People who have had a stroke need their fingers opened and closed many times a day, long after hospital therapy ends. We want a pneumatic hand rehabilitation glove with a table-top pump unit, for use at home without a therapist. It moves a passive hand from open to fist and back.

The wearer has one good hand for everything: putting the glove on, connecting it, setting the times and carrying the set. Any digit that hurts must be easy to leave out of the exercise. Nothing electrical may sit on the hand. If power fails, the hand must come free.

The maker produces home-health aids. It has plastics, rubber, metal and textile shops, electronics assembly and printing, in house or close by, and the usual trade catalogues. Textile work and hard parts run on separate lines, so sewing should be finished before stiff or bulky parts get in its way. Tools must serve several years of steady output.

| Need | Target or limit |
|---|---|
| Volume | 20,000 sets a year |
| Hand | right; up to 90 mm across the knuckles, fingertips up to 18 × 15 mm |
| Whole bend, open hand to fist | 200° for each long finger, 180° little finger, 100° thumb |
| Stroke time | 1 to 9 s, closing and opening set separately |
| Held object | 50 g training ball |
| Duty | 1 h a day for 2 years |
| Running time | 2 h on a charge |
| Charging | overnight (10 h), standard USB-C lead |
| Mass | glove with its air supply lines 200 g; whole set 750 g |
| Table unit | 130 × 175 × 60 mm, with connector fitted and any carrying grip at rest |
| Reach, hand to unit | at least 0.8 m |
| Surroundings | living rooms, 5 to 40 °C |

## Design

**What a fist asks of an actuator**

The actuators go on the back of the hand, so that the palm stays free for the ball. Their axis then lies about 22 mm above the finger's own: 12 mm above the cloth, then 1.5 mm of cloth and 8.5 mm of finger. A 200° bend is 3.49 rad, so a long finger's actuator must grow by 3.49 × 22 = 77 mm. The little finger's grows by 69 mm and the thumb's by 38 mm. The cloth over a long finger lies about 9.25 mm from that axis and grows by 32 mm, so it must stretch.

At one curl every 4 s, two years' duty is about 650,000 curls. That favours a wall that unfolds over one that stretches.

**Bellows instead of bladders**

A smooth rubber bladder 98 mm long would have to stretch by 79% for a fist, and under vacuum it would collapse without pulling the finger open. A bellows does both jobs.

Each 14 mm group has five folds. Its wall measures at least 30 mm along the profile, and a long finger needs 14 + 11 = 25 mm of it. Long fingers have seven groups, the little finger and thumb five. Between the three tallest folds, 17 mm in diameter, the grooves go down to 11.4 mm at 2.8 mm pitch: no deeper than their pitch, so they can be blow-moulded. The wall thins from 0.5 mm at the waists to 0.3 mm at the crests. The material is a polyethylene elastomer of about 18 MPa modulus, listed as LDPE, its nearest relative; ordinary LDPE would be far too stiff.

The mean diameter is 13 mm, so the area is 133 mm². At +80 kPa it pushes with 10.6 N, and at −60 kPa it pulls with 8 N. About the finger's axis that gives 0.23 N m closing and 0.18 N m opening. Unfolding to a long finger's fist takes an estimated 35 kPa. The remaining 45 kPa gives 6 N, or 0.13 N m. Stretched cloth takes about 0.055 N m of that, which leaves some 1.7 N at a fingertip 45 mm from the joint.

**Tying soft folds to stretch cloth**

The wearer's joints are the bearings. Acetal feet are sewn to the cloth every 14 mm, and acetal holders snap onto them with 0.8 mm of catch. There are 36 feet, 26 clips, five base sockets and five tip anchors. Tongues on neighbouring feet butt when the finger is straight and end the opening stroke.

At the tip, a 13 mm collar takes the vacuum's pull. The anchor's mouth is only 4 mm wide, so its jaws back the collar nearly all round. At the root, the neck is 9 mm outside with a 0.5 mm wall. It sits in a closed 8.95 mm ring, and an 8.35 mm nipple spigot squeezes the wall to 0.3 mm. The seal therefore doesn't depend on the neck gripping the nipple by its own stretch.

**One hose and five taps**

Separate hoses would let the unit command each digit. But silicone hose of 4 × 7 mm weighs 30 g a metre. Four more would add 120 g, and doing without taps and manifold would save 30 g at most. That takes the glove from about 170 to 260 g and the set to 775 g, over both limits. So one hose feeds a welded ABS distributor on the wrist, and each digit has a quarter-turn valve in its own line.

The acetal plug is 6.3 mm across in a 6 mm LDPE bore, over a land 7 mm long. Without its mouths and groove the land has 106 mm², on which an estimated 2.3 MPa presses with 240 N. Greased, at a friction of 0.055 and a 3 mm radius, that is 0.04 N m: 3 N at the end of the 26 mm handle. Creep of the body halves this in time. Whether 1.5 N still keeps the setting has to be tried on aged valves; if not, the fit must be tighter.

A plain plug would trap a shut digit's air when the power fails. So a groove runs down the plug's side, a quarter turn from the passage, and out past its tail. In a shut valve it opens the digit's side to the room, through 1.9 mm². It reaches the digit's port at 41° of turn, and the passage leaves that port only at 47°, so a half-turned valve leaks a little but traps nothing. Between groove and passage lie 1.9 mm of land, against 2.1 mm from the passage to the land's ends.

**Reversing one pump**

A second pump for vacuum would add 125 g and save one 18 g valve: 792 g in all, too much. One 5 L/min diaphragm pump serves both strokes through two 3/2 solenoid valves. One valve's common port leads to the glove, the other's to the room. Powering the room valve closes the hand; powering the glove valve opens it. Unpowered, they join glove and room without a flap between, so pressure and vacuum both escape. A relief valve opens at 80 kPa, below the pump's 100 kPa limit.

Tubes inside the unit are 3 × 7 mm. Their 2 mm walls keep tight bends open under vacuum.

**Cells, boards and leads**

The set draws 6.5 W. Two 18650 cells of 2.2 Ah would hold 16.3 Wh: 2.5 h when new, but just 2 h once they have lost a fifth of their capacity, with nothing to spare for a stronger pump. So there are two of 3.5 Ah in parallel, among the largest sold: 25.9 Wh, 4 h. The main board hangs behind the face, with touch springs and display lamps on top. A small second board carries the USB-C socket and a 1 A charger; 0.6 A would take 11.7 h. It is a switching charger, since a linear one would turn some 1.3 W into heat. Five leads plug in, and those from the lower shell have slack lying on the battery, so that the top can be tilted open.

**A quiet box that can be carried**

The motor lies in a 3 mm foam sleeve under a clamp, between padded end stops. The ABS shells have 2.5 mm walls, and four screws from below hold them together. A silicone strap turns on two snap-in studs. The hose plug is a bayonet with a 45° turn, which one hand can work; its O-ring seals and the lugs carry the pull.

**Processes at this volume**

The hard parts repeat from 20,000 to 720,000 times a year, so they are injection-moulded in ABS, acetal or, for the valve bodies, LDPE, with draft and with undercuts placed where halves, cores or simple slides reach them. The bellows need two blow moulds, one per length. Flat cloth, films and foam are die-cut; the shaped cloth is cut flat and sewn. The clear acrylic face, the silicone strap and the band through the thumb web are laser-cut. The touch springs are coiled from wire. Pump, solenoid and relief valves, tees, cells, tubes, screws and O-ring are bought.

**Sewing before snapping**

Feet are sewn to each digit's back ply while it lies flat, and only then does the palm ply close the finger. The manifold's base is sewn to the open back panel. The bellows, already in their holders, snap on after all sewing. Distributor, feed tubes, hose and cover follow, then the valves and their branch tubes. The manifold overhangs the cuff, so its two screws stay within reach from below. In the unit, pump, valves and tubes go into the lower shell, and the finished top closes it.

**Against the brief**

- Volume: met in principle; every process suits 20,000 sets. That the tools last several years isn't shown: their steel and number of cavities have to be fixed for 720,000 feet and 100,000 bellows a year.
- Hand: met. The body is about 96 mm wide inside at the knuckles, the stalls 20 × 17 mm. A thumb wider than that relies on stretch.
- Bend: to be tested. The little finger is the doubtful one: 69 mm over five groups is 13.8 mm each, which uses 27.8 of the 30 mm of wall and needs more than 35 kPa.
- Stroke time: 9 s is a setting. One second is missed for a full fist on all five digits: 45 cm³ of growth plus 40 cm³ to reach 35 kPa is 85 cm³, which takes 1.0 s at the pump's free flow and longer against pressure. Opening must shed the same 85 cm³ and then draw a vacuum, so its one second is open too. Before release the unit needs a pump with more flow, to be sized for both strokes with the losses in valves and hose; the 2.5 A fuse and the battery's plug have to suit its current. The set has 750 − 685 = 65 g left for its extra mass.
- Ball: 1.7 N a finger against 0.5 N of weight; to be tested.
- Duty: to be tested, above all the folds and the brushed motor. At the fastest setting, 1 s each way, the 730 h hold 1.3 million curls; the stronger pump must be chosen for those hours.
- Running time: met by calculation with the present pump: 4 h with new cells, and 3.2 h with cells that have lost a fifth of their capacity and hold 20.7 Wh. For 2 h on those, the set may draw 10.3 W, of which 2 W go to valves and electronics. That leaves 8.3 W for a stronger pump, against 4.5 W now; whether it keeps to that is open. Two years' wear is to be tested.
- Charging: 7 Ah at 1 A is 7 h plus the final taper; to be tested.
- Mass: estimated at 170 g and 685 g; to be weighed with the new pump.
- Table unit: met with the present pump, at 116 × 166 × 52 mm over studs, plug with its hose barb, and laid-back strap; room for the stronger pump is to be checked.
- Reach: met, with 1 m of hose.
- Surroundings: to be tested at 40 °C, above all the anchor's hold. In a long finger's fist, 8 N of vacuum and 4.7 N from the stretched folds pull on it with 12.7 N; in the little finger's it is an estimated 14 N.
- Nothing electrical on the hand: met; only air lines lead to it.
- One-handed use: to be tested, above all putting the glove on.
- Leaving a digit out: met with new valves; a shut valve parks it. Whether aged ones stay shut is to be tested.
- Freedom on power loss: met; a digit's air escapes through the unit if its valve is open, and through the plug's groove if it is shut. The seal between groove and passage has to be tested.

The stronger pump isn't in the model yet, which still has the present one.

Two more weak spots remain. In a full fist the folds stay round only to about −50 kPa, while the pump reaches −60; a finger clenched against the pull flattens them until the next stroke. The suction side therefore needs a relief valve that opens before −50 kPa. It still has to be added, and leaves at most 6.6 N of pull, or 0.15 N m, for opening. And the blown wall's real spread must be measured on the first shots, since both stiffness and neck seal depend on it.

design.py (build123d, millimetres) builds the pieces and their assembly, and ends with product, the parts list, where each made piece names the folder of its shop programs. Its other words: bodies: what moves as one, the first standing still; joins: how the copies of a body hold; joints: a tree, each at 0 in the pose drawn; holds_by: the pair that keeps a setting, or hand, or load; lifted: off the floor for this move; flexible: thin and springy; stops: copies that meet at the end of a range; cables: drawn only; order: each copy with the way it comes from, and how far; show: about six seconds of the product at work; stands: false if it is held, hung or bolted down; tube: a soft hose that may be pinched shut; flexes: a piece that bends as the hinge; slings: cloth or cord fast to two bodies; yearly: how many are made in a year; spec: the ratings, loads, sizes and flows of such a product; turn: leaves its place by turning; drives: what moves each axis; tools: tool points with their payload. Part 1 of 2:

FILE: design.py
import functools
import math

from build123d import *


# ---------------------------------------------------------------- air lines
TUBE_BORE, TUBE_D, SWELL_D = 4, 7, 7.8  # stock silicone tube 4 x 7, which swells over a barb
INNER_BORE = 3  # inside the unit stock silicone tube 3 x 7, whose thick wall keeps tight bends open under vacuum
BARBS = {TUBE_BORE: (4.6, 5.4, 3.9), INNER_BORE: (4, 4.5, 3.4)}  # shank, two crests and tip, for tube of that bore
AIR_BORE, INNER_AIR_BORE = 2.2, 2  # through the barbs
BARB_L, HOSE_BARB_L, BOUGHT_BARB_L = 7, 10, 6  # they hold about 19, 28 and 16 N
DRAFT = 1

# ---------------------------------------------------------------- finger actuators
PITCH = 14  # from clip to clip
AXIS_H = 12  # the bellows' axis above the cloth
FOLD_D, GROOVE_D = 17, 11.4  # three folds show between two clips, opened to a V that is no deeper than its pitch, so that it can be blown
SMALL_FOLD_D, SMALL_GROOVE_D, WAIST_D = 13.6, 10, 9  # two more lie under each clip, whose rib holds the waist between them
FOLDS = [(WAIST_D, SMALL_FOLD_D), (SMALL_GROOVE_D, FOLD_D), (GROOVE_D, FOLD_D), (GROOVE_D, FOLD_D), (SMALL_GROOVE_D, SMALL_FOLD_D)]  # one group: groove and crest of each
FOLD_PITCH, CREST_R, GROOVE_R, WAIST_R = PITCH / len(FOLDS), 0.7, 0.3, 0.55
WAIST_WALL, CREST_WALL = 0.5, 0.3  # the wall thins as it is blown out; 35 kPa draw a group out by the 11 of a fist; it stays round to -50 kPa there and to -90 at rest
LENGTHS = {"root": (7, 0), "middle": (7, 3), "tip": (5, 4)}  # of a bellows of so many groups, the one with so many behind it
NECK_BORE = WAIST_D - 2 * WAIST_WALL  # the neck is as wide as a waist, and the blow pin sizes it
COLLAR_D, COLLAR_R, COLLAR_PLAY = 13, 1, 0.1  # at the tip a collar takes the vacuum's pull
NIPPLE_D, NIPPLE_FLANGE, RIDGE_H, RIDGE_Y = 12, 1, 0.15, (3.8, 6.4)  # at the root the inlet nipple does
NECK_TIGHT, SQUEEZED_WALL = 0.05, 0.3  # the neck's fit in the base socket, and its wall once the nipple is in
NECK_SEAT = WAIST_D - NECK_TIGHT  # a closed ring in the base socket, against which the spigot squeezes the neck's wall all round
SPIGOT_D = NECK_SEAT - 2 * SQUEEZED_WALL
RIDGE_D = SPIGOT_D + 2 * RIDGE_H
SOCKET_LEG_Z = -3.2  # below this the socket's legs are free of the ring, so that they can spring
CLIP_D, CLIP_W = 15.8, 6.4
CLIP_RIB, CLIP_NECK = 1.1, 14.6
KEYHOLE_WALLS = {"clip": (-CLIP_RIB / 2, CLIP_RIB / 2), "socket": (NIPPLE_FLANGE + COLLAR_PLAY, CLIP_W / 2), "anchor": (-CLIP_RIB / 2, 2.4)}  # their faces, from the middle of the foot
KEYHOLE_CATCH, KEYHOLE_LEAD, KEYHOLE_EDGE = 0.5, 3, 0.35  # the mouth faces the finger, and the foot closes it
ANCHOR_MOUTH = 4  # the anchor's jaws back the soft collar nearly all round; the hollow waist flattens to pass between them
END_D, END_L = 17, 4.6  # the base socket; its and the tip anchor's length beyond the middle of the foot
ANCHOR_WINDOW, ANCHOR_WINDOW_Y = 7, 1
LEG_T, LEG_W, LEG_CATCH, LEG_PLAY, LEDGE_H, SADDLE_W = 1.1, 4.6, 0.9, 0.1, 1.8, 12
FOOT_W, FOOT_L, FOOT_H = 16, 7, 3.2
TONGUE_W, TONGUE_RELIEF = 6, 0.8
STITCH_D = 1.5

# ---------------------------------------------------------------- cloth
CLOTH_T, BODY_T, BINDING_T, BINDING_W = 1.5, 2, 0.5, 5
STALL_W, STALL_H = 23, 20
BACK_W = 25  # a stall's flat back ply; its edge seams run 2.75 clear of the feet
THUMB_CAP_L = 12
STITCH_L, STITCH_W, STITCH_PITCH, STITCH_SINK = 2.6, 0.6, 2, 0.18  # the thread draws the cloth in by so much
ZIGZAG_TURN, THUMB_SEAM_Z = 25, -11
BACK_SEAM, BACK_SEAM_TURN, BACK_SEAM_L = (-31, -41), 17, 34
ROOT_LAP = 6  # of a root panel, behind the base socket
GUSSET_TURN, GUSSET_R = 115, 1.5  # the thumb's root panel folds back onto the wrap
GUSSET_EDGE = [(10.5, -2 * ROOT_LAP), (11.5, -6), (15, 0), (24, 4), (24, 7)]  # its seam there: from the fold, and along it
# The last that the body is shaped on: at each y, (x, z) from the seam at the thumb, over the back
LAST = {
    -84: [(-31, -29), (-30, -20), (-26, -10), (-20, -2), (-11, 2), (1, 3.5), (16, 2), (27, -3), (33, -10), (36, -20), (36, -29), (28, -41), (3, -45), (-19, -42), (-28, -36.5)],
    -68: [(-38, -29), (-36.5, -20), (-34, -11), (-28.5, -4), (-14, 1.5), (0, 2.6), (17, 1.8), (29, -2), (35, -9), (38, -19), (38, -29), (30, -41), (2, -45), (-25, -43), (-35.5, -37)],
    -52: [(-45, -29), (-43.5, -20), (-42, -12), (-37.5, -4.5), (-19, 1), (0, 2), (18, 1.5), (31, -1), (39, -9), (43, -19), (43, -29), (34, -41), (0, -46), (-31, -44), (-42.5, -37.5)],
    -36: [(-46, -29), (-46, -20), (-45, -12), (-39.5, -4.5), (-21, -1), (0, 0), (18, -1), (32, -4), (42, -10), (47, -19), (47, -29), (38, -40), (0, -44), (-34, -42.5), (-44.5, -37)],
    -20: [(-48, -29), (-48, -20), (-47, -11), (-41, -3), (-22, 0.5), (0, 0), (18, -1), (32, -5.5), (43, -8.5), (48, -18), (49, -29), (41, -38), (0, -41), (-36, -39.5), (-46, -35.5)],
    -4: [(-50, -29), (-50, -20), (-49, -11), (-42, -3), (-22, 0.5), (0, 0), (18, 0), (32, -1.5), (44, -5), (49, -17), (50, -29), (42, -37), (0, -39), (-37, -37.5), (-47.5, -34.5)],
    12: [(-50, -29), (-50, -20), (-49, -11), (-42, -3.5), (-22, 0), (0, 0), (18, 0), (32, -1), (44, -5), (49, -17), (50, -29), (42, -36), (0, -38), (-37, -36.5), (-47.5, -34)],
}
LAST_MID = -28  # height of the side seams
CUFF_Y, KNUCKLE_Y = -67, -3
WRAP_Y = (-79, -38)
WRIST_TAB_Y, WRIST_TAB_TOP, WRIST_TAB_END = (-61, -42), -14, 19  # its width; z of its sewn end on the back panel, x of its free end under the wrist
TAB_L, TAB_W, TAB_T, TAB_LAP = 66, 21, 2, 8
PATCH, PATCH_Y = (10, 17, 0.5), -48
HOOK_PATCH = (19, 24, 1.5)
WEB_W, WEB_R = 18, 8
WEB_RUN = [(11, 75, -14), (13, 106, 27), (65, 0, 0)]  # straight, then a turn and its skew; it crosses the palm clear of the thumb's clips

# ---------------------------------------------------------------- hand valves
VALVE_D, VALVE_LOW, VALVE_HIGH = 9.4, 6, 6.6
# The greased plug stretches the soft body by 5 %, which takes up scatter and wear: 2.3 MPa, half of it after creep, seal it and keep it set; 0.04 N m turn it.
PLUG_D, PLUG_TIGHT = 6, 0.3  # with both mouldings 0.1 off, 1.3 to 2.9 MPa
PLUG_LAND, PLUG_PLAY, PORT_SINK = 3.5, 0.15, 0.3  # the bore is tight only so far to each side of the passage
PLUG_VENT_D, PLUG_VENT_X = 5, 4.6  # a groove down the plug's side opens a shut digit to the room; it meets the digit's port before the passage leaves it
HUB_D, HANDLE_L, HANDLE_W, HANDLE_BLEND, HANDLE_Z = 10, 26, 3.2, 6, (9.6, 13.6)
VALVE_TURN = 90
LUG_ARC, LUG_H = 65, 2.6  # two stop lugs bear the fingers' 0.3 N m, at 4 MPa
TAIL_D, TAIL_CATCH, TAIL_BARB_W = 5, 0.55, 3.4  # the plug's tail snaps through a lip of the body

# ---------------------------------------------------------------- manifold
MANIFOLD_RIM = [(0, 18), (17, 16.8), (29.5, 13), (34.5, 5), (33, -3), (27.5, -10.5), (17, -15.5), (0, -18)]  # its right half
MANIFOLD_SIDE = (8, 0.3, 0.3)  # height of the crease, and how far the outline has drawn in across and along
MANIFOLD_DOME = [MANIFOLD_SIDE, (9.8, 2.6, 1.9), (12.1, 7.2, 4.9), (13.8, 14.5, 9)]
MANIFOLD_WALL = 1.6
INLAY_IN, INLAY_T = (16, 10), 0.5
PORT_Z, PORT_R, ARCH_R = 5.8, 3.9, 5.4
FRONT_PORTS = [(-22.3, 15.7, 18), (-7, 17.8, 0), (7, 17.8, 0), (22.3, 15.7, -18)]  # x, y, fan angle
FRONT_BARBS, REAR_BARBS = (-21, -7, 7, 21), (-4, 4)
CHAMBER_L, CHAMBER_W, CHAMBER_TOP, CHAMBER_WALL, CHAMBER_Y = 49, 6, 3.2, 1.2, -1
DIRECTOR_H, DIRECTOR_ANGLE, LID_SPIGOT = 0.4, 70, 1  # the ridge that the weld melts
# Two rows of stitches hold the base, the rear one through the cuff's binding: first hole, and how far the sole reaches down to the cloth at each
SOLES = {(-21, 12.5): (1, 0.7, 0.5, 0.3, 0.2, 0.4, 1), (-26, 1): (0.7, 0.4, 0.3, 0.1, 0.1, 0.1, 0.7)}
SOLE_W, SOLE_PITCH, THREAD_SINK = 4, 5, 0.4
JAW_BORE, JAW_T = 6.8, 1.2  # the screws squeeze the wall of hose and thumb tube by a fifth, between their barbs' crests
MANIFOLD_SCREWS, MANIFOLD_SEAT, MANIFOLD_BOSS = [(-14, -9.3), (14, -9.3)], 2.1, 3.5

# ---------------------------------------------------------------- pump unit
UNIT_W, UNIT_L, UNIT_H, UNIT_R = 108, 116, 52, 21
BEVEL_Z, BEVEL_IN, SEAM_Z = 44, 6, 43
UNIT_Z, UNIT_EDGE, WALL, RIB, LIP_H = 2, 5, 2.5, 1.4, 1.7
FLOOR_Z = UNIT_Z + WALL
PANEL_IN, PANEL_T, FILM_T, DECK_T = 8, 1.5, 0.3, 2
DECK_TOP = UNIT_H - PANEL_T - FILM_T
DECK_Z = DECK_TOP - DECK_T
WINDOW_W, WINDOW_L, WINDOW_R, WINDOW_Y = 77, 41, 7, 24
KEYS, KEY_D = [(x, y) for y in (-11.5, -33.5) for x in (-26, 0, 26)], 12
LAMP_HOLE, DIFFUSER_T, DIFFUSER_LAP = 8, 0.25, 2
NUMERALS = [(-6.3, 32.5), (6.3, 32.5), (-25, 13.5), (25, 13.5)]
SEGMENTS = [(0, 5.6, 0), (3.7, 2.8, 90), (3.7, -2.8, 90), (0, -5.6, 0), (-3.7, -2.8, 90), (-3.7, 2.8, 90), (0, 0, 0)]  # a to g
SEGMENT_L, SEGMENT_W = 3.8, 1.3
BATTERY_BARS, STROKE_LAMPS = [(21.3 + 2.8 * k, 33) for k in range(4)], [(-33.5, 13.5), (33.5, 13.5)]
AIR_Z, USB_X, USB_W = 30, 18.5, 9.4  # opening for a USB-C receptacle, 8.94 x 3.26
SOCKET_D, SOCKET_L, SOCKET_MOUTH, SOCKET_BORE, SOCKET_FLANGE, FLANGE_D = 11, 10, 7.4, 6.5, 1, 12.5  # the mouth lets the O-ring pass the bayonet untouched
BAYONET_R, BAYONET_W, BAYONET_Y, BAYONET_PLAY, BAYONET_TURN = 4.4, 2.4, (2.8, 4.3), 0.15, 45
GRIP_D, GRIP_L, GRIP_RIBS = 11.5, 8, 3
SEAL_Y, SEAL_BORE, SEAL_CORD, SEAL_GROOVE = 7.3, 4, 1.5, 4.2  # the O-ring is squeezed by 21 %
STUD_Y, STUD_Z, STUD_HEAD, STUD_D = 33, 28, 13, 5
STRAP_W, STRAP_T, STRAP_LEG, STRAP_R, STRAP_TURN, STRAP_FLAT = 12, 2, 28, 20, 72, 3
STRAP_SQUEEZE = 0.25  # under the studs' heads
SHELL_SCREWS = [(x, y) for x in (-41, 41) for y in (-44.5, 44.5)]
FEET = [(x, y) for x in (-32, 32) for y in (-45, 45)]  # clear of the screw wells
TOWER_TOP, TOWER_SEAT = 35.5, 33.3
BOARD_T, BOARD_Z, BOARD_W, BOARD_Y = 1.6, 41.4, 80, (-42, 52)
BOARD_TOP = BOARD_Z + BOARD_T
BOARD_SCREWS = [(-20, 48), (20, 48), (-35.5, -22.5), (35.5, -22.5)]
MASK_PEGS, MASK_WALL = [(-14, 9), (14, 9)], 1.2
USB_BOARD_W, USB_BOARD_Y, USB_BOARD_Z = 28, (-56.6, -30), 37.9
USB_SCREWS = [(USB_X + x, -47.5) for x in (-10, 10)]
PLUGS = {"battery": (-8, 48), "charger": (7, 48), "pump": (-27, 37), "glove valve": (-27, 28), "room valve": (27, 25.4)}  # JST PH sockets under the main board
CHARGER_PLUG, PLUG_H, PLUG_PITCH = (USB_X, -36.8), 6, 2
SPRING_D, SPRING_WIRE, SPRING_FREE, SPRING_SEAT = 10, 0.5, 8, 1.5
PUMP_AT, MOTOR_D, MOTOR_L, MOTOR_BOSS, HEAD_D, HEAD_L = (-12, -4.5, 21.5), 27, 37, 3, 32, 25
PUMP_INLET, PUMP_OUTLET = (HEAD_L, 5.5, -6), (HEAD_L, -3.5, 6)
SLEEVE_T, SLEEVE_L, CRADLE_R = 3, 20, 15.7
CLAMP_X, CLAMP_W, CLAMP_T, CLAMP_SCREW, CLAMP_EAR = -26, 8, 1.8, 18.7, 11
END_PAD, END_PAD_AT, END_PAD_SQUEEZE, END_STOP_L = (8, 8, 2), (-6, -8), 0.5, 5  # at each end of the pump, off its axis
PACK_L, PACK_W, PACK_H, PACK_Y, PAD_T = 67, 37, 18.6, 36, 1  # two 18650 cells
COIL, SOLENOID_HEAD, TEE_HUB, RELIEF_D = (18, 15, 13), 8, 3.6, 8
SOLENOID_Y, SOLENOID_Z, BAY_X = -32, FLOOR_Z + COIL[2] / 2, 40.5
ROOM_VALVE_Y, SUCTION_TEE_X, RELIEF_AT = -13, 22, (21, -27, 29.5)
VENTS, VENT_PITCH, VENT_L, VENT_W, VENT_Y = 10, 5, 8, 1.8, -47


def pose(at, yaw=0, pitch=0, roll=0):
    return Pos(*at) * Rot(Z=yaw) * Rot(X=pitch) * Rot(Y=roll)


# The glove as worn: x toward the little finger, y toward the fingertips, z out of the back of the hand.
HAND = Location((89, 63, 221), (20, 0, 6))
# Each digit: its base socket, groups of folds, whole bend, and its cloth's width to each side at the knuckle.
DIGITS = {
    "index": (pose((-39.3, -10, 11.5), 1, -3, -7), 7, 200, (11.5, 14)),
    "middle": (pose((-10.7, -1, 13.5), -3, -1.5, 1), 7, 200, (13.5, 15)),
    "ring": (pose((20.5, -3, 13.2), -2.3, -3.5, 2), 7, 200, (14.5, 9)),
    "little": (pose((41, -13.8, 9.3), -4.5, 14, 0), 5, 180, (9, 10.5)),
    "thumb": (pose((-59.5, -46.7, -25.5), 7.5, -22, -64), 5, 100, (10.5, 8.5)),
}
# The valves lean one way, so that each handle passes over the next.
VALVES = {
    "index": pose((-18.3, -35.3, 11.7), 59, 13, 30),
    "middle": pose((3.3, -32, 9.5), 37.5, 14, 23),
    "ring": pose((24.3, -33.8, 8.9), 7, 9, 19),
    "little": pose((40.2, -40.3, 5.8), 4, -2, 34),
    "thumb": pose((-58.5, -74, -16.5), -2, -20, -62),
}
MANIFOLD = pose((18.3, -65.3, 3), -4, -6, 3)
TAB = pose((-54.5, -9, -9.5), 9, 2, -36)
THUMB_LOOP = [(-54.5, -102, -3), (-40, -112, 5), (-18, -113.3, 11), (4, -104, 13)]
HOSE_WAY = [(126, -31, 202), (153, -40, 188), (186, -51, 158), (240, -90, 105), (285, -130, 55), (350, -135, 18), (405, -90, 5), (420, -25, 3.7), (385, 10, 3.6), (340, -10, 3.6), (280, -52, 3.6), (190, -71, 3.6), (133, -83, 3.6), (73, -102, 5.5), (30, -107.5, 12), (7, -93, 23)]

LEAN = math.tan(math.radians(DRAFT))
BELOW, ABOVE = (Align.CENTER, Align.MAX), (Align.CENTER, Align.MIN)
STANDING, HANGING = (Align.CENTER, Align.CENTER, Align.MIN), (Align.CENTER, Align.CENTER, Align.MAX)


def wall_in(z):
    """How far the lower shell's drafted wall has drawn in at this height."""
    return (SEAM_Z - z) * LEAN


AIR_SOCKET = Pos(0, wall_in(AIR_Z + FLANGE_D / 2) - UNIT_L / 2, AIR_Z)
STRAP_X = UNIT_W / 2 - wall_in(STUD_Z)
STRAP_CROWN = (STRAP_X - STRAP_R - STRAP_FLAT * math.sin(math.radians(STRAP_TURN))) / math.cos(math.radians(STRAP_TURN)) + STRAP_R
DISTRIBUTOR = MANIFOLD * Pos(0, CHAMBER_Y, PORT_Z)
PUMP = Pos(*PUMP_AT)
# The faces of the pump's two end stops, looking at the pump.
END_STOPS = [PUMP * Pos(x, *END_PAD_AT) * Rot(Z=turn) for x, turn in ((MOTOR_BOSS - MOTOR_L - END_PAD[2] + END_PAD_SQUEEZE, 0), (HEAD_L + END_PAD[2] - END_PAD_SQUEEZE, 180))]
GLOVE_VALVE, ROOM_VALVE = pose((0, SOLENOID_Y, SOLENOID_Z)), pose((BAY_X, ROOM_VALVE_Y, SOLENOID_Z), -90)
COIL_X = -(SOLENOID_HEAD + COIL[0]) / 2


# ---------------------------------------------------------------- shared features
def turned(profile, at=(0, 0, 0), way=(0, 0, 1)):
    """A round feature from (radius, length) corners, standing at a point."""
    with BuildPart() as feature:
        with BuildSketch(Plane(Plane(at, z_dir=way).location * Plane.XZ.location)):
            Polygon(*profile, align=None)
        revolve(axis=Axis(at, way))
    return feature.part


def post(d, z0, z1, at=(0, 0), draft=DRAFT):
    """A drafted boss or cored hole: d across at z0, narrowing toward z1."""
    return turned([(0, z0), (d / 2, z0), (d / 2 - abs(z1 - z0) * math.tan(math.radians(draft)), z1), (0, z1)], (*at, 0))


def barb(at, way, length=BARB_L, tube=TUBE_BORE):
    """A hose barb with two crests, whose tube seats at that point."""
    shank, crest, tip = (d / 2 for d in BARBS[tube])
    return turned([(0, -1), (shank, -1), (shank, 0.2 * length), (crest, 0.22 * length), (shank, 0.45 * length),
                   (shank, 0.63 * length), (crest, 0.65 * length), (tip, length), (0, length)], at, way)


def passage(at, way, back, ahead=BARB_L, draft=0, d=AIR_BORE):
    return turned([(0, -back), (d / 2 - (back + ahead) * math.tan(math.radians(draft)), -back), (d / 2, ahead), (0, ahead)], at, way)


def sector(r0, r1, z0, z1, start, arc):
    with BuildPart() as feature:
        with BuildSketch(Plane.XZ.rotated((0, 0, start))):
            Polygon((r0, z0), (r1, z0), (r1, z1), (r0, z1), align=None)
        revolve(axis=Axis.Z, revolution_arc=arc)
    return feature.part


def seat(place, at, way):
    """Where a tube's end sits on its barb, and the way it leaves."""
    return Axis(at, way).located(place)


def make_tube(start, end, via=(), barbs=(BARB_L, BARB_L), bore=TUBE_BORE):
    tips = [s.position + s.direction * (length - 0.5) for s, length in zip((start, end), barbs)]
    with BuildPart() as tube:
        with BuildLine() as way:
            if start.is_coaxial(end.reverse()):
                Line(start.position, end.position)
            else:
                Line(start.position, tips[0])
                Spline(tips[0], *via, tips[1], tangents=(start.direction, -end.direction), tangent_scalars=(1.1, 1.1) if via else (1.15, 1.15))
                Line(tips[1], end.position)
        with BuildSketch(Plane(start.position, z_dir=start.direction)):
            Circle(TUBE_D / 2)
            Circle(bore / 2, mode=Mode.SUBTRACT)
        sweep(path=way.wire())
        for s, length in zip((start, end), barbs):
            add(turned([(TUBE_D / 2 - 0.1, 0.1), (SWELL_D / 2, 0.8), (SWELL_D / 2, length - 2.2), (TUBE_D / 2 - 0.1, length - 0.6)], s.position, s.direction))
    return tube.part


# ---------------------------------------------------------------- finger actuators
def bellows_turns(kind):
    """The grooves and crests of a whole bellows from neck to collar, as (y, diameter, radius); a groove's radius is negative."""
    groups, behind = LENGTHS[kind]
    turns = []
    for k, (groove, crest) in enumerate(FOLDS * groups):
        y = k * FOLD_PITCH - behind * PITCH
        turns += [(y, groove, -WAIST_R if groove == WAIST_D else -GROOVE_R), (y + FOLD_PITCH / 2, crest, CREST_R)]
    tip = (groups - behind) * PITCH
    collar = tip + KEYHOLE_WALLS["anchor"][1] + COLLAR_PLAY
    neck = (turns[2][0], WAIST_D, -GROOVE_R)  # in place of the first small fold
    last_waist = [(y, WAIST_D, -GROOVE_R) for y in (tip - WAIST_R + GROOVE_R, collar - GROOVE_R)]
    return [neck, *turns[3:], *last_waist, (collar + COLLAR_R, COLLAR_D, COLLAR_R)]


def blown_wall(d):
    return WAIST_WALL + (CREST_WALL - WAIST_WALL) * (d - WAIST_D) / (FOLD_D - WAIST_D)


def bellows_skin(kind, inside=False):
    """All that lies within a whole bellows' outside or its inside, from the open neck to the closed collar."""
    arcs = [(Vector(d / 2 - r, y), r - blown_wall(d) * inside) for y, d, r in bellows_turns(kind)]
    # the way that each flank faces, as the tangent from one arc to the next
    flanks = [(b - a).normalized().rotate(Axis.Z, -math.degrees(math.acos((ra - rb) / (b - a).length))) for (a, ra), (b, rb) in zip(arcs, arcs[1:])]
    facing = [Vector(1, 0), *flanks, Vector(0, 1)]
    mouth = Vector((NECK_BORE if inside else WAIST_D) / 2, NIPPLE_FLANGE - LENGTHS[kind][1] * PITCH)
    with BuildPart() as skin:
        with BuildSketch():
            with BuildLine():
                here = mouth
                for (centre, r), before, after in zip(arcs, facing, facing[1:]):
                    start = Line(here, centre + before * r) @ 1
                    here = ThreePointArc(start, centre + (before + after + Vector(1, 0)).normalized() * r, centre + after * r) @ 1
                Polyline(here, (0, here.Y), (0, mouth.Y), mouth)
            make_face()
        revolve(axis=Axis.Y)
    return skin.part


def make_bellows(kind):
    """A digit's bellows is one blow moulding without any joint. It is listed in lengths, each from one waist to the next,
    only so that it can be shown bending; the moulds make it whole"""
    with BuildPart() as bellows:
        add(bellows_skin(kind))
        add(bellows_skin(kind, inside=True), mode=Mode.SUBTRACT)
        Box(2 * FOLD_D, PITCH * (2 if kind == "tip" else 1), 2 * FOLD_D, align=(Align.CENTER, Align.MIN, Align.CENTER), mode=Mode.INTERSECT)
    return bellows.part


def nipple_bore():
    r = SPIGOT_D / 2 - 1.5
    return turned([(0, -BARB_L), (AIR_BORE / 2, -BARB_L), (AIR_BORE / 2 + 0.1, NIPPLE_FLANGE), (r - 0.1, NIPPLE_FLANGE + 1), (r, RIDGE_Y[1]), (0, RIDGE_Y[1])], way=(0, 1, 0))


def make_inlet_nipple():
    """A stiff barb for the branch tube. Its spigot squeezes the bellows' neck in the base socket's ring, its ridge locks behind the squeezed wall,
    and its flange stops on the ring"""
    r, (ridge, end) = SPIGOT_D / 2, RIDGE_Y
    with BuildPart() as nipple:
        add(turned([(0, 0), (NIPPLE_D / 2, 0), (NIPPLE_D / 2, NIPPLE_FLANGE), (r, NIPPLE_FLANGE), (r, ridge), (RIDGE_D / 2, ridge), (RIDGE_D / 2, ridge + 0.4),
                    (NECK_BORE / 2 - 0.2, end), (0, end)], way=(0, 1, 0)))
        add(barb((0, 0, 0), (0, -1, 0)))
        add(nipple_bore(), mode=Mode.SUBTRACT)
    return nipple.part


def keyhole(bore, mouth, entry=SADDLE_W + 2 * LEG_PLAY):
    """A round seat whose mouth widens, as a lead-in, to its entry between the legs."""
    x, low = entry / 2, FOOT_H + 1 - AXIS_H
    side = [(mouth / 2, 0), (mouth / 2, low + KEYHOLE_LEAD), (x, low), (x, -AXIS_H)]
    with BuildSketch() as face:
        Circle(bore / 2)
        Polygon(*((-u, v) for u, v in side), *side[::-1], align=None)
    return face.sketch


def keyholes(kind):
    """A holder's opening behind its keyhole wall, in it, and ahead of it."""
    if kind == "socket":
        wide = SADDLE_W + 2 * LEG_PLAY
        with BuildSketch() as openings:
            with Locations((0, SOCKET_LEG_Z)):
                Rectangle(wide, AXIS_H, align=BELOW)
            Circle(NIPPLE_D / 2, mode=Mode.SUBTRACT)
            fillet(openings.vertices().group_by(Axis.Y)[-1], 0.5)
            Circle(NECK_SEAT / 2)
        return [keyhole(wide, wide), openings.sketch]
    hood = keyhole(SMALL_FOLD_D + 0.2, SADDLE_W + 2 * LEG_PLAY)
    if kind == "anchor":
        return [hood, keyhole(WAIST_D, ANCHOR_MOUTH, WAIST_D), hood]
    return [hood, keyhole(WAIST_D, WAIST_D - 2 * KEYHOLE_CATCH), hood]


def make_clip(d=CLIP_D, back=CLIP_W / 2, ahead=CLIP_W / 2, kind="clip"):
    """An arch over the bellows, open toward the finger so that its legs can spring."""
    x, ledge = SADDLE_W / 2 + LEG_PLAY, LEDGE_H - AXIS_H - LEG_PLAY
    (rear, front), r = KEYHOLE_WALLS[kind], (NECK_SEAT if kind == "socket" else WAIST_D) / 2
    steps = [-back, rear, front, ahead]
    with BuildPart() as clip:
        with BuildSketch(Plane.XZ) as outline:
            Circle(d / 2)
            Rectangle(CLIP_NECK, AXIS_H - FOOT_H, align=BELOW)
        for length in (back, -ahead):
            extrude(outline.sketch, amount=length, taper=DRAFT)
        if kind != "clip":
            chamfer(clip.faces().sort_by(Axis.Y)[-1 if kind == "anchor" else 0].edges(), 0.6)
        for opening, y0, y1 in zip(keyholes(kind), steps, steps[1:]):
            with BuildSketch(Plane.XZ.offset(-y1)) as cut:
                add(opening)
            extrude(cut.sketch, amount=y1 - y0, mode=Mode.SUBTRACT)
        for y, side in ((front, 1),) if kind == "socket" else ((rear, -1), (front, 1)):  # no sharp edge of the seat meets a fold
            add(turned([(0, -2 * KEYHOLE_EDGE), (r - KEYHOLE_EDGE, -2 * KEYHOLE_EDGE), (r + KEYHOLE_EDGE, 0), (0, 0)], (0, y, 0), (0, side, 0)), mode=Mode.SUBTRACT)
        if kind == "anchor":  # its sides are open as far as the end wall
            with BuildSketch(Plane.XZ.offset(back)) as sides:
                Rectangle(2 * d, ANCHOR_WINDOW)
            extrude(sides.sketch, amount=-back - ANCHOR_WINDOW_Y, taper=DRAFT, mode=Mode.SUBTRACT)
        # two legs straddle the foot's saddle and hook under it, so that a push from the side drives the lifted barb further in
        with BuildSketch(Plane.XZ) as legs:
            Polygon((x, ledge + 2), (x, ledge), (x - LEG_CATCH, ledge), (x - LEG_CATCH, ledge - 0.3), (x + 0.1, ledge - 1.6), (x + LEG_T, ledge - 1.6), (x + LEG_T, ledge + 2), align=None)
            mirror(about=Plane.YZ)
        extrude(legs.sketch, amount=LEG_W / 2, both=True)
    return clip.part


def make_tip_anchor():
    return make_clip(CLIP_D, ahead=END_L, kind="anchor")


def make_base_socket():
    return make_clip(END_D, back=END_L, kind="socket")


def make_clip_foot():
    with BuildPart() as foot:
        with BuildSketch():
            RectangleRounded(FOOT_W, FOOT_L, 0.5)
        extrude(amount=FOOT_H, taper=DRAFT)
        with BuildSketch():  # the tongues of neighbouring feet butt when the finger is straight, and part as it bends
            RectangleRounded(TONGUE_W, PITCH, 1)
        extrude(amount=FOOT_H)
        with GridLocations(0, PITCH, 1, 2):
            Box(FOOT_W, 2 * TONGUE_RELIEF, FOOT_H, mode=Mode.SUBTRACT)
        for wide, height in ((SADDLE_W, FOOT_H), (SADDLE_W - 2 * LEG_CATCH, LEDGE_H)):  # the legs' notches and their ledges
            with GridLocations(wide + FOOT_W, 0, 2, 1):
                Box(FOOT_W, LEG_W + 2 * LEG_PLAY, height, align=STANDING, mode=Mode.SUBTRACT)
        with GridLocations(2.8, 4, 3, 2):  # sewn on like a button, while the back ply lies flat
            Hole(STITCH_D / 2)
    return foot.part


# ---------------------------------------------------------------- cloth
def stitch_row(start, end):
    """The places of a seam's stitches along y."""
    return [Pos(0, start + (k + 0.5) * STITCH_PITCH) for k in range(int((end - start) / STITCH_PITCH))]


def stitches(places):
    with BuildPart() as dents:
        with Locations(*places):
            Box(STITCH_L, STITCH_W, 2 * STITCH_SINK)
    return dents.part


def root_outline(digit):
    left, right = DIGITS[digit][3]
    back = -ROOT_LAP * (1 if digit in ("index", "little") else 2)
    return [(-left, back), (right, back), (right, PITCH), (-left, PITCH)]


def knuckle_outline(digit):
    left, right = DIGITS[digit][3]
    web, end = 1.6 * PITCH, 2 * PITCH
    return [(-left, 0), (right, 0), (right, web), (STALL_W / 2 - 1, end), (1 - STALL_W / 2, end), (-left, web)]


def make_panel(outline, seams):
    """The finger backing, of stretch cloth, is cut as panels that are flatlocked edge to edge"""
    with BuildPart() as panel:
        with BuildSketch():
            Polygon(*outline, align=None)
        extrude(amount=-CLOTH_T)
        add(stitches(seams), mode=Mode.SUBTRACT)
    return panel.part


def make_knuckle_panel(digit):
    outline, (left, right) = knuckle_outline(digit), DIGITS[digit][3]
    return make_panel(outline, [Pos(x, 0) * place for x in (STITCH_PITCH - left, right - STITCH_PITCH) for place in stitch_row(0, outline[2][1])])


def make_root_panel(digit):
    left, right = DIGITS[digit][3]
    zigzag = [Pos(0, PITCH - 1.5) * Rot(Z=-90) * place * Rot(Z=ZIGZAG_TURN * (-1) ** k) for k, place in enumerate(stitch_row(-left, right))]
    with BuildPart() as panel:
        add(make_panel(root_outline(digit), zigzag))
        if digit == "thumb":  # one side is sewn to the back panel and this gusset to the wrap, each along 25 mm
            fold, rear, front = Pos(-left, 0, -CLOTH_T - GUSSET_R), GUSSET_EDGE[0][1], GUSSET_EDGE[-1][1]
            add(fold * Rot(X=90) * sector(GUSSET_R, GUSSET_R + CLOTH_T, -front, -rear, 90, GUSSET_TURN))
            with BuildSketch(fold * Rot(Y=-GUSSET_TURN) * Pos(0, 0, GUSSET_R)):
                Polygon((0, rear), (0, front), *((-reach, y) for reach, y in GUSSET_EDGE[::-1]), align=None)
            extrude(amount=CLOTH_T)
    return panel.part


def edge_seams(length):
    """The stitches that hold a palm ply under its back ply, along both sides."""
    return [Pos(side * (STALL_W - CLOTH_T) / 2, 0) * place for side in (-1, 1) for place in stitch_row(0, length)]


def make_stall_back():
    """The flat ply that carries the feet. They are sewn on before the palm ply closes the finger."""
    x, end = BACK_W / 2, 2 * PITCH
    return make_panel([(-x, 0), (x, 0), (x, end), (-x, end)], edge_seams(end))


def make_cap_back(straight=0):
    """The flat ply's round end."""
    r = (STALL_W - CLOTH_T) / 2
    count = round(math.pi * r / STITCH_PITCH)
    with BuildPart() as back:
        with BuildSketch():
            with BuildLine():
                end = ThreePointArc((BACK_W / 2, straight), (0, straight + BACK_W / 2), (-BACK_W / 2, straight))
                Line(end @ 1, end @ 0)
            make_face()
            if straight:
                Rectangle(BACK_W, straight, align=ABOVE)
        extrude(amount=-CLOTH_T)
        add(stitches(edge_seams(straight) + [Pos(0, straight) * Rot(Z=180 * (k + 0.5) / count) * Pos(r, 0) for k in range(count)]), mode=Mode.SUBTRACT)
    return back.part


def stall_face(inset):
    """Across a finger stall: from the back ply down, and round under the finger."""
    r, top = STALL_W / 2, inset - CLOTH_T
    with BuildSketch() as face:
        with BuildLine():
            Polyline((inset - r, r - STALL_H), (inset - r, top), (r - inset, top), (r - inset, r - STALL_H))
            ThreePointArc((r - inset, r - STALL_H), (0, inset - STALL_H), (inset - r, r - STALL_H))
        make_face()
    return face.sketch


def make_finger_stall():
    """The palm ply, cut flat and sewn from outside to both edges of the back ply; drawn as the finger fills it"""
    with BuildPart() as stall:
        with BuildSketch(Plane.XZ):
            add(stall_face(0))
            add(stall_face(CLOTH_T), mode=Mode.SUBTRACT)
        extrude(amount=2 * PITCH, dir=(0, 1, 0))
    return stall.part


def fingertip(inset, start, straight):
    with BuildPart() as tip:
        with BuildSketch(Plane.XZ.offset(-straight)):
            add(stall_face(inset))
            split(bisect_by=Plane.YZ)
        revolve(axis=Axis((0, straight, 0), (0, 0, 1)), revolution_arc=180)
        if straight > start:
            with BuildSketch(Plane.XZ.offset(-start)):
                add(stall_face(inset))
            extrude(amount=straight - start, dir=(0, 1, 0))
    return tip.part


def make_stall_cap(straight=0):
    """The palm ply's end, cut flat and sewn round the edge of the back ply; drawn as the fingertip fills it"""
    with BuildPart() as cap:
        add(fingertip(0, 0, straight))
        if straight:  # the thumb's has a dart, which is turned in
            with Locations((0, straight, THUMB_SEAM_Z)):
                Box(2 * STALL_W, 2 * STALL_W, STITCH_W, mode=Mode.SUBTRACT)
            add(fingertip(STITCH_SINK, 0, straight))
            split(bisect_by=Plane.XY.offset(-CLOTH_T), keep=Keep.BOTTOM)
        add(fingertip(CLOTH_T, -1, straight), mode=Mode.SUBTRACT)
    return cap.part


@functools.cache
def last(grow):
    """The glove's body from wrist to knuckles, grown or shrunk by a cloth's thickness."""
    with BuildPart() as body:
        for y, row in LAST.items():
            outline = Edge.make_spline([Vector(p) for p in row], periodic=True, parameters=list(range(len(row) + 1)))
            near, points = [other for other in LAST if 0 < abs(other - y) < 20], []
            for k, p in enumerate(map(Vector, row)):
                out = outline.tangent_at(p).rotate(Axis.Z, 90)
                slope = sum(out.dot(Vector(LAST[other][k]) - p) / (other - y) for other in near) / len(near)
                points.append(p + out * grow * math.hypot(1, slope))
            with BuildSketch(Plane.XZ.offset(-y)):
                with BuildLine():
                    add(Edge.make_spline(points, periodic=True, parameters=list(range(len(row) + 1))))
                make_face()
        loft()
    return body.part


def on_last(inside, outside, y, x=(-70, 70), z=(-60, 20)):
    """A piece of cloth that is cut flat and sewn; drawn as the hand fills it"""
    with BuildPart() as cloth:
        add(last(outside))
        with Locations((x[0], y[0], z[0])):
            Box(x[1] - x[0], y[1] - y[0], z[1] - z[0], align=Align.MIN, mode=Mode.INTERSECT)
        add(last(inside), mode=Mode.SUBTRACT)
    return cloth.part


def make_back_panel():
    with BuildPart() as seam:
        with Locations(Location(BACK_SEAM, BACK_SEAM_TURN)):
            Box(STITCH_W, BACK_SEAM_L, -LAST_MID)
        add(last(-STITCH_SINK), mode=Mode.SUBTRACT)
    with BuildPart() as panel:
        add(on_last(-BODY_T, 0, (CUFF_Y, KNUCKLE_Y), z=(LAST_MID, 20)))
        add(seam.part, mode=Mode.SUBTRACT)
    return panel.part


def make_wrist_wrap():
    return on_last(-BODY_T, 0, WRAP_Y, z=(-60, LAST_MID))


def make_cuff_binding():
    """Elastic tape, sewn over the back panel's edge; the half that is turned under isn't drawn"""
    return on_last(0, BINDING_T, (CUFF_Y, CUFF_Y + BINDING_W), z=(LAST_MID, 20))


def make_wrist_tab():
    """Hook-faced cloth, sewn to the back panel's side below the manifold. Its free end closes on the wrap under the wrist,
    where it lies open to the other hand and can be drawn 15 tighter"""
    return on_last(0, CLOTH_T, WRIST_TAB_Y, x=(WRIST_TAB_END, 70), z=(-60, WRIST_TAB_TOP))


def make_strap_tab():
    # a box stitch round the stay patch holds the hook patch, and a seam across the lap the web strap
    x, y = (size / 2 + STITCH_W for size in PATCH[:2])
    box = [Pos(0, PATCH_Y) * Rot(Z=turn) * Pos(out, 0) * place * Rot(Z=90) for turn, out, half in ((0, x, y), (90, y, x), (180, x, y), (270, y, x)) for place in stitch_row(-half, half)]
    lap = [Pos(0, -TAB_LAP / 2) * Rot(Z=90) * place for place in stitch_row(-WEB_W / 2, WEB_W / 2)]
    with BuildPart() as tab:
        with BuildSketch() as outline:
            Rectangle(TAB_W, TAB_L, align=BELOW)
            fillet(outline.vertices().group_by(Axis.Y)[0], TAB_W / 2 - 0.5)
            fillet(outline.vertices().group_by(Axis.Y)[-1], 1)
        extrude(amount=TAB_T)
        add(stitches([Pos(0, 0, TAB_T) * place for place in box + lap]), mode=Mode.SUBTRACT)
    return tab.part


def make_patch(wide, long, thick):
    with BuildPart() as patch:
        with BuildSketch():
            RectangleRounded(wide, long, 1)
        extrude(amount=thick)
    return patch.part


def web_sections():
    """The web strap's way round the thumb web: for each straight and each turn, its sections as (place, skew)."""
    here, r = Pos(0, -TAB_LAP, -CLOTH_T / 2), WEB_R + CLOTH_T / 2
    stretches, section = [], (here, 0)
    for straight, turn, skew in WEB_RUN:
        here = here * Pos(0, straight) * Rot(Z=skew)
        stretches.append([section, (here, skew)])
        if turn:
            drift = r * math.radians(turn) * math.tan(math.radians(skew))
            stretches.append([(here * Pos(drift * k / 6, 0, -r) * Rot(X=-turn * k / 6) * Pos(0, 0, r), skew) for k in range(7)])
            section = stretches[-1][-1]
            here = section[0] * Rot(Z=-skew)
    return stretches


def make_web_strap():
    with BuildPart() as strap:
        for stretch in web_sections():
            for place, skew in stretch:
                with BuildSketch(Plane(place * Plane.XZ.location)):
                    Rectangle(WEB_W / math.cos(math.radians(skew)), CLOTH_T)
            loft()
    return strap.part


# ---------------------------------------------------------------- hand valves
def tapered(*corners):
    """(radius at the passage, z) corners, set on the valve's taper."""
    return [(radius + z * LEAN, z) for radius, z in corners]


def valve_bore():
    """From below: the lip that holds the plug's tail, the sealing land, and a guide with its lead-in"""
    lip, land, guide = TAIL_D / 2 + PLUG_PLAY, PLUG_D / 2, (PLUG_D + PLUG_TIGHT) / 2 + PLUG_PLAY
    wall = tapered((land, 1.6 - VALVE_LOW), (land, PLUG_LAND), (guide, PLUG_LAND + 1), (guide, VALVE_HIGH - 0.5), (guide + 0.3, VALVE_HIGH), (guide + 0.3, HANDLE_Z[0]))
    return turned([(0, -VALVE_LOW), (lip, -VALVE_LOW), (lip, 1.2 - VALVE_LOW), *wall, (0, HANDLE_Z[0])])


def make_valve_body():
    r, rim = VALVE_D / 2, VALVE_D / 2 + 0.6
    with BuildPart() as body:
        add(turned([(0, -VALVE_LOW), (rim, -VALVE_LOW), (rim, 1.2 - VALVE_LOW), (r, 1.5 - VALVE_LOW), (r, VALVE_HIGH - 2), (rim, VALVE_HIGH - 1.7), (rim, VALVE_HIGH), (0, VALVE_HIGH)]))
        for side in (-1, 1):
            add(barb((0, side * r, 0), (0, side, 0)))
        for turn in (0, 180):
            add(sector(PLUG_D / 2, rim, VALVE_HIGH, VALVE_HIGH + LUG_H, turn - (VALVE_TURN + LUG_ARC) / 2, LUG_ARC))
        add(valve_bore(), mode=Mode.SUBTRACT)
        add(passage((0, 0, 0), (0, 1, 0), r + BARB_L, r + BARB_L), mode=Mode.SUBTRACT)
    return body.part


def hub_hollow():
    top = HANDLE_Z[1]
    return turned([(0, top), (3.5, top), (3.3, top - 2.4), (1.7, top - 3.2), (1.55, 2.4), (0, 2.4)])


def snap_bead(r, reach, catch, length, wide):
    """Two barbs with a lead-in at the end of a shank, narrow enough to pass when the shank or the hole gives."""
    with BuildPart() as bead:
        add(turned([(0, catch), (r + reach, catch), (r + reach, catch - 0.3), (r - 0.3, catch - length), (0, catch - length)]))
        with Locations((0, 0, catch)):
            Box(wide, 4 * r, 2 * length, mode=Mode.INTERSECT)
    return bead.part


def plug_port(side):
    """Half of the plug's passage. Its mouth is sunk, so that the core pin's flash lies below the sealing face"""
    r, face = AIR_BORE / 2, (PLUG_D + PLUG_TIGHT) / 2
    return turned([(0, 0), (r, 0), (r, face - 0.8), (r + PORT_SINK, face - 0.5), (r + PORT_SINK, PLUG_D), (0, PLUG_D)], way=(0, side, 0))


def make_valve_plug():
    """Nothing below the sealing face is wider than it, so that it draws out of an unsplit sleeve and has no parting line."""
    r, low, shoulder, (under, top) = (PLUG_D + PLUG_TIGHT) / 2, -VALVE_LOW - 0.1, VALVE_HIGH + 0.2, HANDLE_Z
    with BuildPart() as plug:
        with BuildSketch(Plane.XY.offset(under)) as handle:
            RectangleRounded(HANDLE_W, HANDLE_L, 0.8)
            Circle(HUB_D / 2 + 0.2)
            fillet(handle.vertices().filter_by(lambda corner: 1 < abs(corner.Y) < HUB_D), HANDLE_BLEND)
        extrude(amount=top - under)
        draft(plug.faces().sort_by(Axis.Z)[1:-1], Plane.XY.offset(under), DRAFT)
        fillet(plug.faces().sort_by(Axis.Z)[-1].edges(), 0.5)
        add(turned([(0, low), (TAIL_D / 2, low), (TAIL_D / 2, -PLUG_LAND - 1), *tapered((r, -PLUG_LAND), (r, shoulder)), (HUB_D / 2 - 0.1, shoulder), (HUB_D / 2, under), (0, under)]))
        add(snap_bead(TAIL_D / 2, TAIL_CATCH, low, 1.3, TAIL_BARB_W))
        add([hub_hollow(), post(TAIL_D - 2.2, low - 1.3, -2.4), post(PLUG_VENT_D, low - 1.3, AIR_BORE / 2, (-PLUG_VENT_X, 0))], mode=Mode.SUBTRACT)
        for turn in (0, 180):
            add(sector(r + PLUG_PLAY, HUB_D, VALVE_HIGH, shoulder + LUG_H, turn - (VALVE_TURN + LUG_ARC) / 2, VALVE_TURN + LUG_ARC), mode=Mode.SUBTRACT)
        add([plug_port(side) for side in (-1, 1)], mode=Mode.SUBTRACT)
    return plug.part


# ---------------------------------------------------------------- manifold
def oval(across, along):
    """The manifold's outline, drawn in by so much."""
    wide, long = (max(p[i] for p in MANIFOLD_RIM) for i in (0, 1))
    half = [(x * (1 - across / wide), y * (1 - along / long)) for x, y in MANIFOLD_RIM]
    with BuildSketch() as face:
        with BuildLine():
            add(Edge.make_spline([Vector(p) for p in half + [(-x, y) for x, y in half[-2:0:-1]]][::-1], periodic=True))
        make_face()
    return face.sketch


def ovals(rows):
    with BuildPart() as body:
        for z, across, along in rows:
            with BuildSketch(Plane.XY.offset(z)):
                add(oval(across, along))
        loft()
    return body.part


def dome(wall):
    """The cover's outside, or what lies a wall inside it."""
    rows = [(z - wall * up, across + wall * out, along + wall * out) for (z, across, along), up, out in zip(MANIFOLD_DOME, (0.5, 0.8, 0.95, 1.1), (1, 0.65, 0.4, 0.2))]
    with BuildPart() as body:
        add(ovals([(-wall, wall, wall), rows[0]]))
        add(ovals(rows))
    return body.part


def arches(r, low, inward):
    """A tunnel over each front tube, and a double one over the two at the wrist."""
    with BuildPart() as tunnels:
        for x, y, angle, spread in [*((*p, 0) for p in FRONT_PORTS), (0, MANIFOLD_RIM[-1][1], 180, REAR_BARBS[1])]:
            with BuildSketch(Plane(pose((x, y, 0), angle) * Pos(0, 4) * Plane.XZ.location)) as arch:
                Polygon((-spread - r - 0.3, low), (spread + r + 0.3, low), (spread + r, PORT_Z + r), (-spread - r, PORT_Z + r), align=None)
                fillet(arch.vertices().group_by(Axis.Y)[-1], r - 0.6)
            extrude(amount=4 + inward)
    return tunnels.part


def hose_jaw(height):
    """One half of the clamp round hose and thumb tube, in line with the screws"""
    y = MANIFOLD_SCREWS[0][1]
    with BuildPart() as jaw:
        with BuildSketch(Pos(0, y, PORT_Z + math.copysign(0.2, height))):
            Rectangle(2 * REAR_BARBS[1] + JAW_BORE + 4, JAW_T)
        extrude(amount=height, taper=-0.6)
        with Locations(*((x, y, PORT_Z) for x in REAR_BARBS)):
            Cylinder(JAW_BORE / 2, 2 * JAW_T, rotation=(90, 0, 0), mode=Mode.SUBTRACT)
    return jaw.part


def cover_outside():
    top = MANIFOLD_DOME[-1][0]
    with BuildPart() as body:
        add(arches(ARCH_R, 0, 8))
        add(ovals([(-1, -1.2, -1.2), (top, -0.4, -0.4)]), mode=Mode.INTERSECT)
        add(dome(0))
        with BuildSketch(Plane.XY.offset(top - INLAY_T)):
            add(oval(INLAY_IN[0] - 0.15, INLAY_IN[1] - 0.15))
        extrude(amount=1, dir=(0, 0, 1), mode=Mode.SUBTRACT)
    return body.part


def cover_inside():
    with BuildPart() as room:
        add(dome(MANIFOLD_WALL))
        add(arches(PORT_R, -1, 7))
        add(hose_jaw(MANIFOLD_DOME[-1][0] - PORT_Z), mode=Mode.SUBTRACT)
        for at in MANIFOLD_SCREWS:
            add(post(4.4, MANIFOLD_DOME[-1][0], MANIFOLD_BOSS, at), mode=Mode.SUBTRACT)
            add(post(1.8, MANIFOLD_BOSS - 0.5, MANIFOLD_BOSS + 8, at, 0.5))
    return room.part


def make_manifold_cover():
    with BuildPart() as cover:
        add(cover_outside())
        add(cover_inside(), mode=Mode.SUBTRACT)
    return cover.part


def make_inlay():
    with BuildPart() as inlay:
        with BuildSketch():
            add(oval(*INLAY_IN))
        extrude(amount=INLAY_T, dir=(0, 0, 1))
    return inlay.part


def make_manifold_base():
    """Sewn to the back panel; it locates the distributor"""
    with BuildPart() as base:
        with BuildSketch():
            add(oval(MANIFOLD_WALL + 0.3, MANIFOLD_WALL + 0.3))
        extrude(amount=MANIFOLD_WALL, dir=(0, 0, 1))
        with Locations((0, CHAMBER_Y, MANIFOLD_WALL)):
            with GridLocations(CHAMBER_L + 1.4, 0, 2, 1):
                Box(1.2, 5, 2.5, align=STANDING)
            with GridLocations(28, CHAMBER_W + 1.4, 2, 2):
                Box(4, 1.2, 2.5, align=STANDING)
        add(hose_jaw(MANIFOLD_WALL - PORT_Z))
        for at in MANIFOLD_SCREWS:
            add(post(7.2, 0, MANIFOLD_BOSS, at))
            add([post(4.8, 0, MANIFOLD_SEAT, at), post(2.5, 0, MANIFOLD_BOSS, at)], mode=Mode.SUBTRACT)
        for (x, y), drops in SOLES.items():  # each row has a sole that follows the wrist, and a groove that sinks its thread
            row = [(x + k * SOLE_PITCH, -drop) for k, drop in enumerate(drops)]
            end = row[-1][0]
            with BuildSketch(Plane.XZ.offset(-y)):
                Polygon((x - SOLE_W / 2, 0), *row, (end + SOLE_W / 2, 0), align=None)
            extrude(amount=SOLE_W / 2, both=True)
            with BuildSketch(Pos((x + end) / 2, y, MANIFOLD_WALL)):
                Rectangle(end - x, STITCH_D - 0.3)
            extrude(amount=-THREAD_SINK, mode=Mode.SUBTRACT)
            with Locations(*((u, y, MANIFOLD_WALL) for u, _ in row)):
                Hole(STITCH_D / 2)
    return base.part


def make_distributor():
    """One chamber with a barb for the hose and five for the digits"""
    low = PORT_Z - MANIFOLD_WALL
    with BuildPart() as body:
        with BuildSketch() as outline:
            RectangleRounded(CHAMBER_L, CHAMBER_W, 1.2)
        for height in (CHAMBER_TOP, -low):
            extrude(outline.sketch, amount=height, taper=DRAFT)
        for side, row, length in ((1, FRONT_BARBS, BARB_L), (-1, REAR_BARBS, HOSE_BARB_L)):
            for x in row:
                add(barb((x, side * CHAMBER_W / 2, 0), (0, side, 0), length))
                add(passage((x, side * CHAMBER_W / 2, 0), (0, side, 0), 2, length, 0.6), mode=Mode.SUBTRACT)
        add(chamber(), mode=Mode.SUBTRACT)
    return body.part


def chamber():
    with BuildPart() as room:
        with BuildSketch(Plane.XY.offset(CHAMBER_TOP)):
            RectangleRounded(CHAMBER_L - 2 * CHAMBER_WALL, CHAMBER_W - 2 * CHAMBER_WALL, 0.6)
        extrude(amount=MANIFOLD_WALL + CHAMBER_WALL - PORT_Z - CHAMBER_TOP, taper=DRAFT)
    return room.part

def make_distributor_lid():
    """Located by its spigot and welded on ultrasonically. The energy director runs all round, over the middle of the rim;
    it is drawn as moulded, in the rim that it melts into"""
    middle, flank = CHAMBER_WALL / 2, DIRECTOR_H * math.tan(math.radians(DIRECTOR_ANGLE / 2))
    with BuildPart() as lid:
        with BuildSketch() as outline:
            RectangleRounded(CHAMBER_L, CHAMBER_W, 1.2)
        extrude(amount=CHAMBER_WALL)
        with BuildSketch():
            RectangleRounded(CHAMBER_L - 2 * CHAMBER_WALL - 0.2, CHAMBER_W - 2 * CHAMBER_WALL - 0.2, 0.6)
        extrude(amount=-LID_SPIGOT, taper=3)
        way_round = outline.wire().offset_2d(-middle)
        with BuildSketch(Plane(way_round @ 0, x_dir=(0, 0, -1), z_dir=way_round % 0)):
            Polygon((0, -flank), (DIRECTOR_H, 0), (0, flank), align=None)
        sweep(path=way_round)
    return lid.part


# ---------------------------------------------------------------- pump unit
def plan(inset):
    with BuildSketch() as face:
        RectangleRounded(UNIT_W - 2 * inset, UNIT_L - 2 * inset, UNIT_R - inset)
    return face.sketch


def tub(inset):
    with BuildPart() as body:
        with BuildSketch(Plane.XY.offset(SEAM_Z)):
            add(plan(inset))
        extrude(amount=UNIT_Z + inset - SEAM_Z, taper=DRAFT)
        fillet(body.faces().sort_by(Axis.Z)[0].edges(), UNIT_EDGE - inset)
    return body.part


def rib(x, y, long, wide, top):
    with BuildPart() as feature:
        with BuildSketch(Pos(x, y, FLOOR_Z - 0.5)):
            Rectangle(long, wide)
        extrude(amount=top - FLOOR_Z + 0.5, taper=0.6)
    return feature.part


def end_stop():
    """A wall with two buttresses, behind one of the pump's end pads."""
    top = PUMP_AT[2] + END_PAD_AT[1] + END_PAD[0] / 2
    with BuildPart() as stop:
        with BuildSketch(Plane.XY.offset(FLOOR_Z - 0.5)):
            Rectangle(END_STOP_L, END_PAD[1] + 1, align=(Align.MAX, Align.CENTER))
            with Locations((-RIB, 0)):
                Rectangle(END_STOP_L, END_PAD[1] + 1 - 2 * RIB, align=(Align.MAX, Align.CENTER), mode=Mode.SUBTRACT)
        extrude(amount=top - FLOOR_Z + 0.5, taper=0.6)
    return stop.part


def beneath(place):
    return Pos(0, 0, -place.position.Z) * place


CLAMP_SCREWS = [(CLAMP_X, PUMP_AT[1] + side * CLAMP_SCREW) for side in (-1, 1)]
CLAMP_Z = PUMP_AT[2] + CLAMP_EAR


def make_lower_shell():
    with BuildPart() as shell:
        # pump cradle and end stops, battery pocket and solenoid cradles
        for x in (-8, 8):
            add(rib(CLAMP_X + x, PUMP_AT[1], RIB, 2 * CRADLE_R + 1, PUMP_AT[2] - 7))
        with Locations(PUMP_AT):
            Cylinder(CRADLE_R, UNIT_W, rotation=(0, 90, 0), mode=Mode.SUBTRACT)
        add(tub(0) - tub(WALL))
        add(rib(8, PACK_Y - (PACK_W + RIB) / 2 - 0.2, 36, RIB, FLOOR_Z + 11))
        for side in (-1, 1):
            add(rib(side * ((PACK_L + RIB) / 2 + 0.3), PACK_Y - 8, RIB, 14, FLOOR_Z + 11))
            for place in (GLOVE_VALVE, ROOM_VALVE):
                if (place, side) != (ROOM_VALVE, 1):  # there the wall stands
                    add(beneath(place) * rib(COIL_X - 5, side * ((COIL[1] + RIB) / 2 + 0.1), 5, RIB, FLOOR_Z + 8))
        add([beneath(place) * end_stop() for place in END_STOPS])
        for at in CLAMP_SCREWS:  # cored from below
            add(post(6, CLAMP_Z, FLOOR_Z - 0.5, at, -0.5))
            add([post(2.35, CLAMP_Z, CLAMP_Z - 8.5, at, 0.5), post(3.6, UNIT_Z, CLAMP_Z - 10, at, 0.8)], mode=Mode.SUBTRACT)
        for at in SHELL_SCREWS:  # screw wells
            add(post(10.6, FLOOR_Z - 0.5, TOWER_TOP, at, 0.8))
            add([post(7.2, UNIT_Z, TOWER_SEAT, at, 0.8), post(3.3, TOWER_TOP, TOWER_SEAT, at)], mode=Mode.SUBTRACT)
        # rebate for the upper shell's lip
        with BuildSketch(Plane.XY.offset(SEAM_Z)):
            add(plan(WALL / 2))
        extrude(amount=-LIP_H - 0.2, mode=Mode.SUBTRACT)
        # charging socket, and a ledge for its board
        with Locations((USB_X, -UNIT_L / 2, USB_BOARD_Z + BOARD_T - 0.2)):
            Box(USB_W, 3 * WALL, 5, align=STANDING, mode=Mode.SUBTRACT)
        with Locations((USB_X, WALL * 1.5 - UNIT_L / 2, USB_BOARD_Z - 0.1)):
            Box(USB_BOARD_W + 0.6, 2 * WALL, 6, align=STANDING, mode=Mode.SUBTRACT)
            Box(USB_W + 2, 2 * WALL, 2, mode=Mode.SUBTRACT)
        # air socket and strap studs
        with BuildSketch(Plane.XZ.offset(UNIT_L / 2)):
            with Locations((0, AIR_Z)):
                Circle(SOCKET_D / 2 + 0.1)
        extrude(amount=-WALL - 1, mode=Mode.SUBTRACT)
        with BuildSketch(Plane.YZ.offset(STRAP_X), Plane.YZ.offset(-STRAP_X)):
            with Locations((STUD_Y, STUD_Z)):
                Circle(STUD_D / 2 + 0.05)
        extrude(amount=WALL + 1, both=True, mode=Mode.SUBTRACT)
        # the pump breathes through the floor
        with BuildSketch(Pos(0, VENT_Y, UNIT_Z)):
            with GridLocations(VENT_PITCH, 0, VENTS, 1):
                SlotOverall(VENT_L, VENT_W, rotation=90)
        extrude(amount=WALL, mode=Mode.SUBTRACT)
    return shell.part


def window(grow):
    with BuildSketch() as face:
        with Locations((0, WINDOW_Y)):
            RectangleRounded(WINDOW_W + 2 * grow, WINDOW_L + 2 * grow, WINDOW_R + grow)
    return face.sketch


def keypad(grow):
    (left, rear), (right, front), rim = KEYS[0], KEYS[-1], KEY_D / 2 + DIFFUSER_LAP + grow
    with BuildSketch() as face:
        with Locations((0, (rear + front) / 2)):
            RectangleRounded(right - left + 2 * rim, rear - front + 2 * rim, WINDOW_R + grow)
    return face.sketch
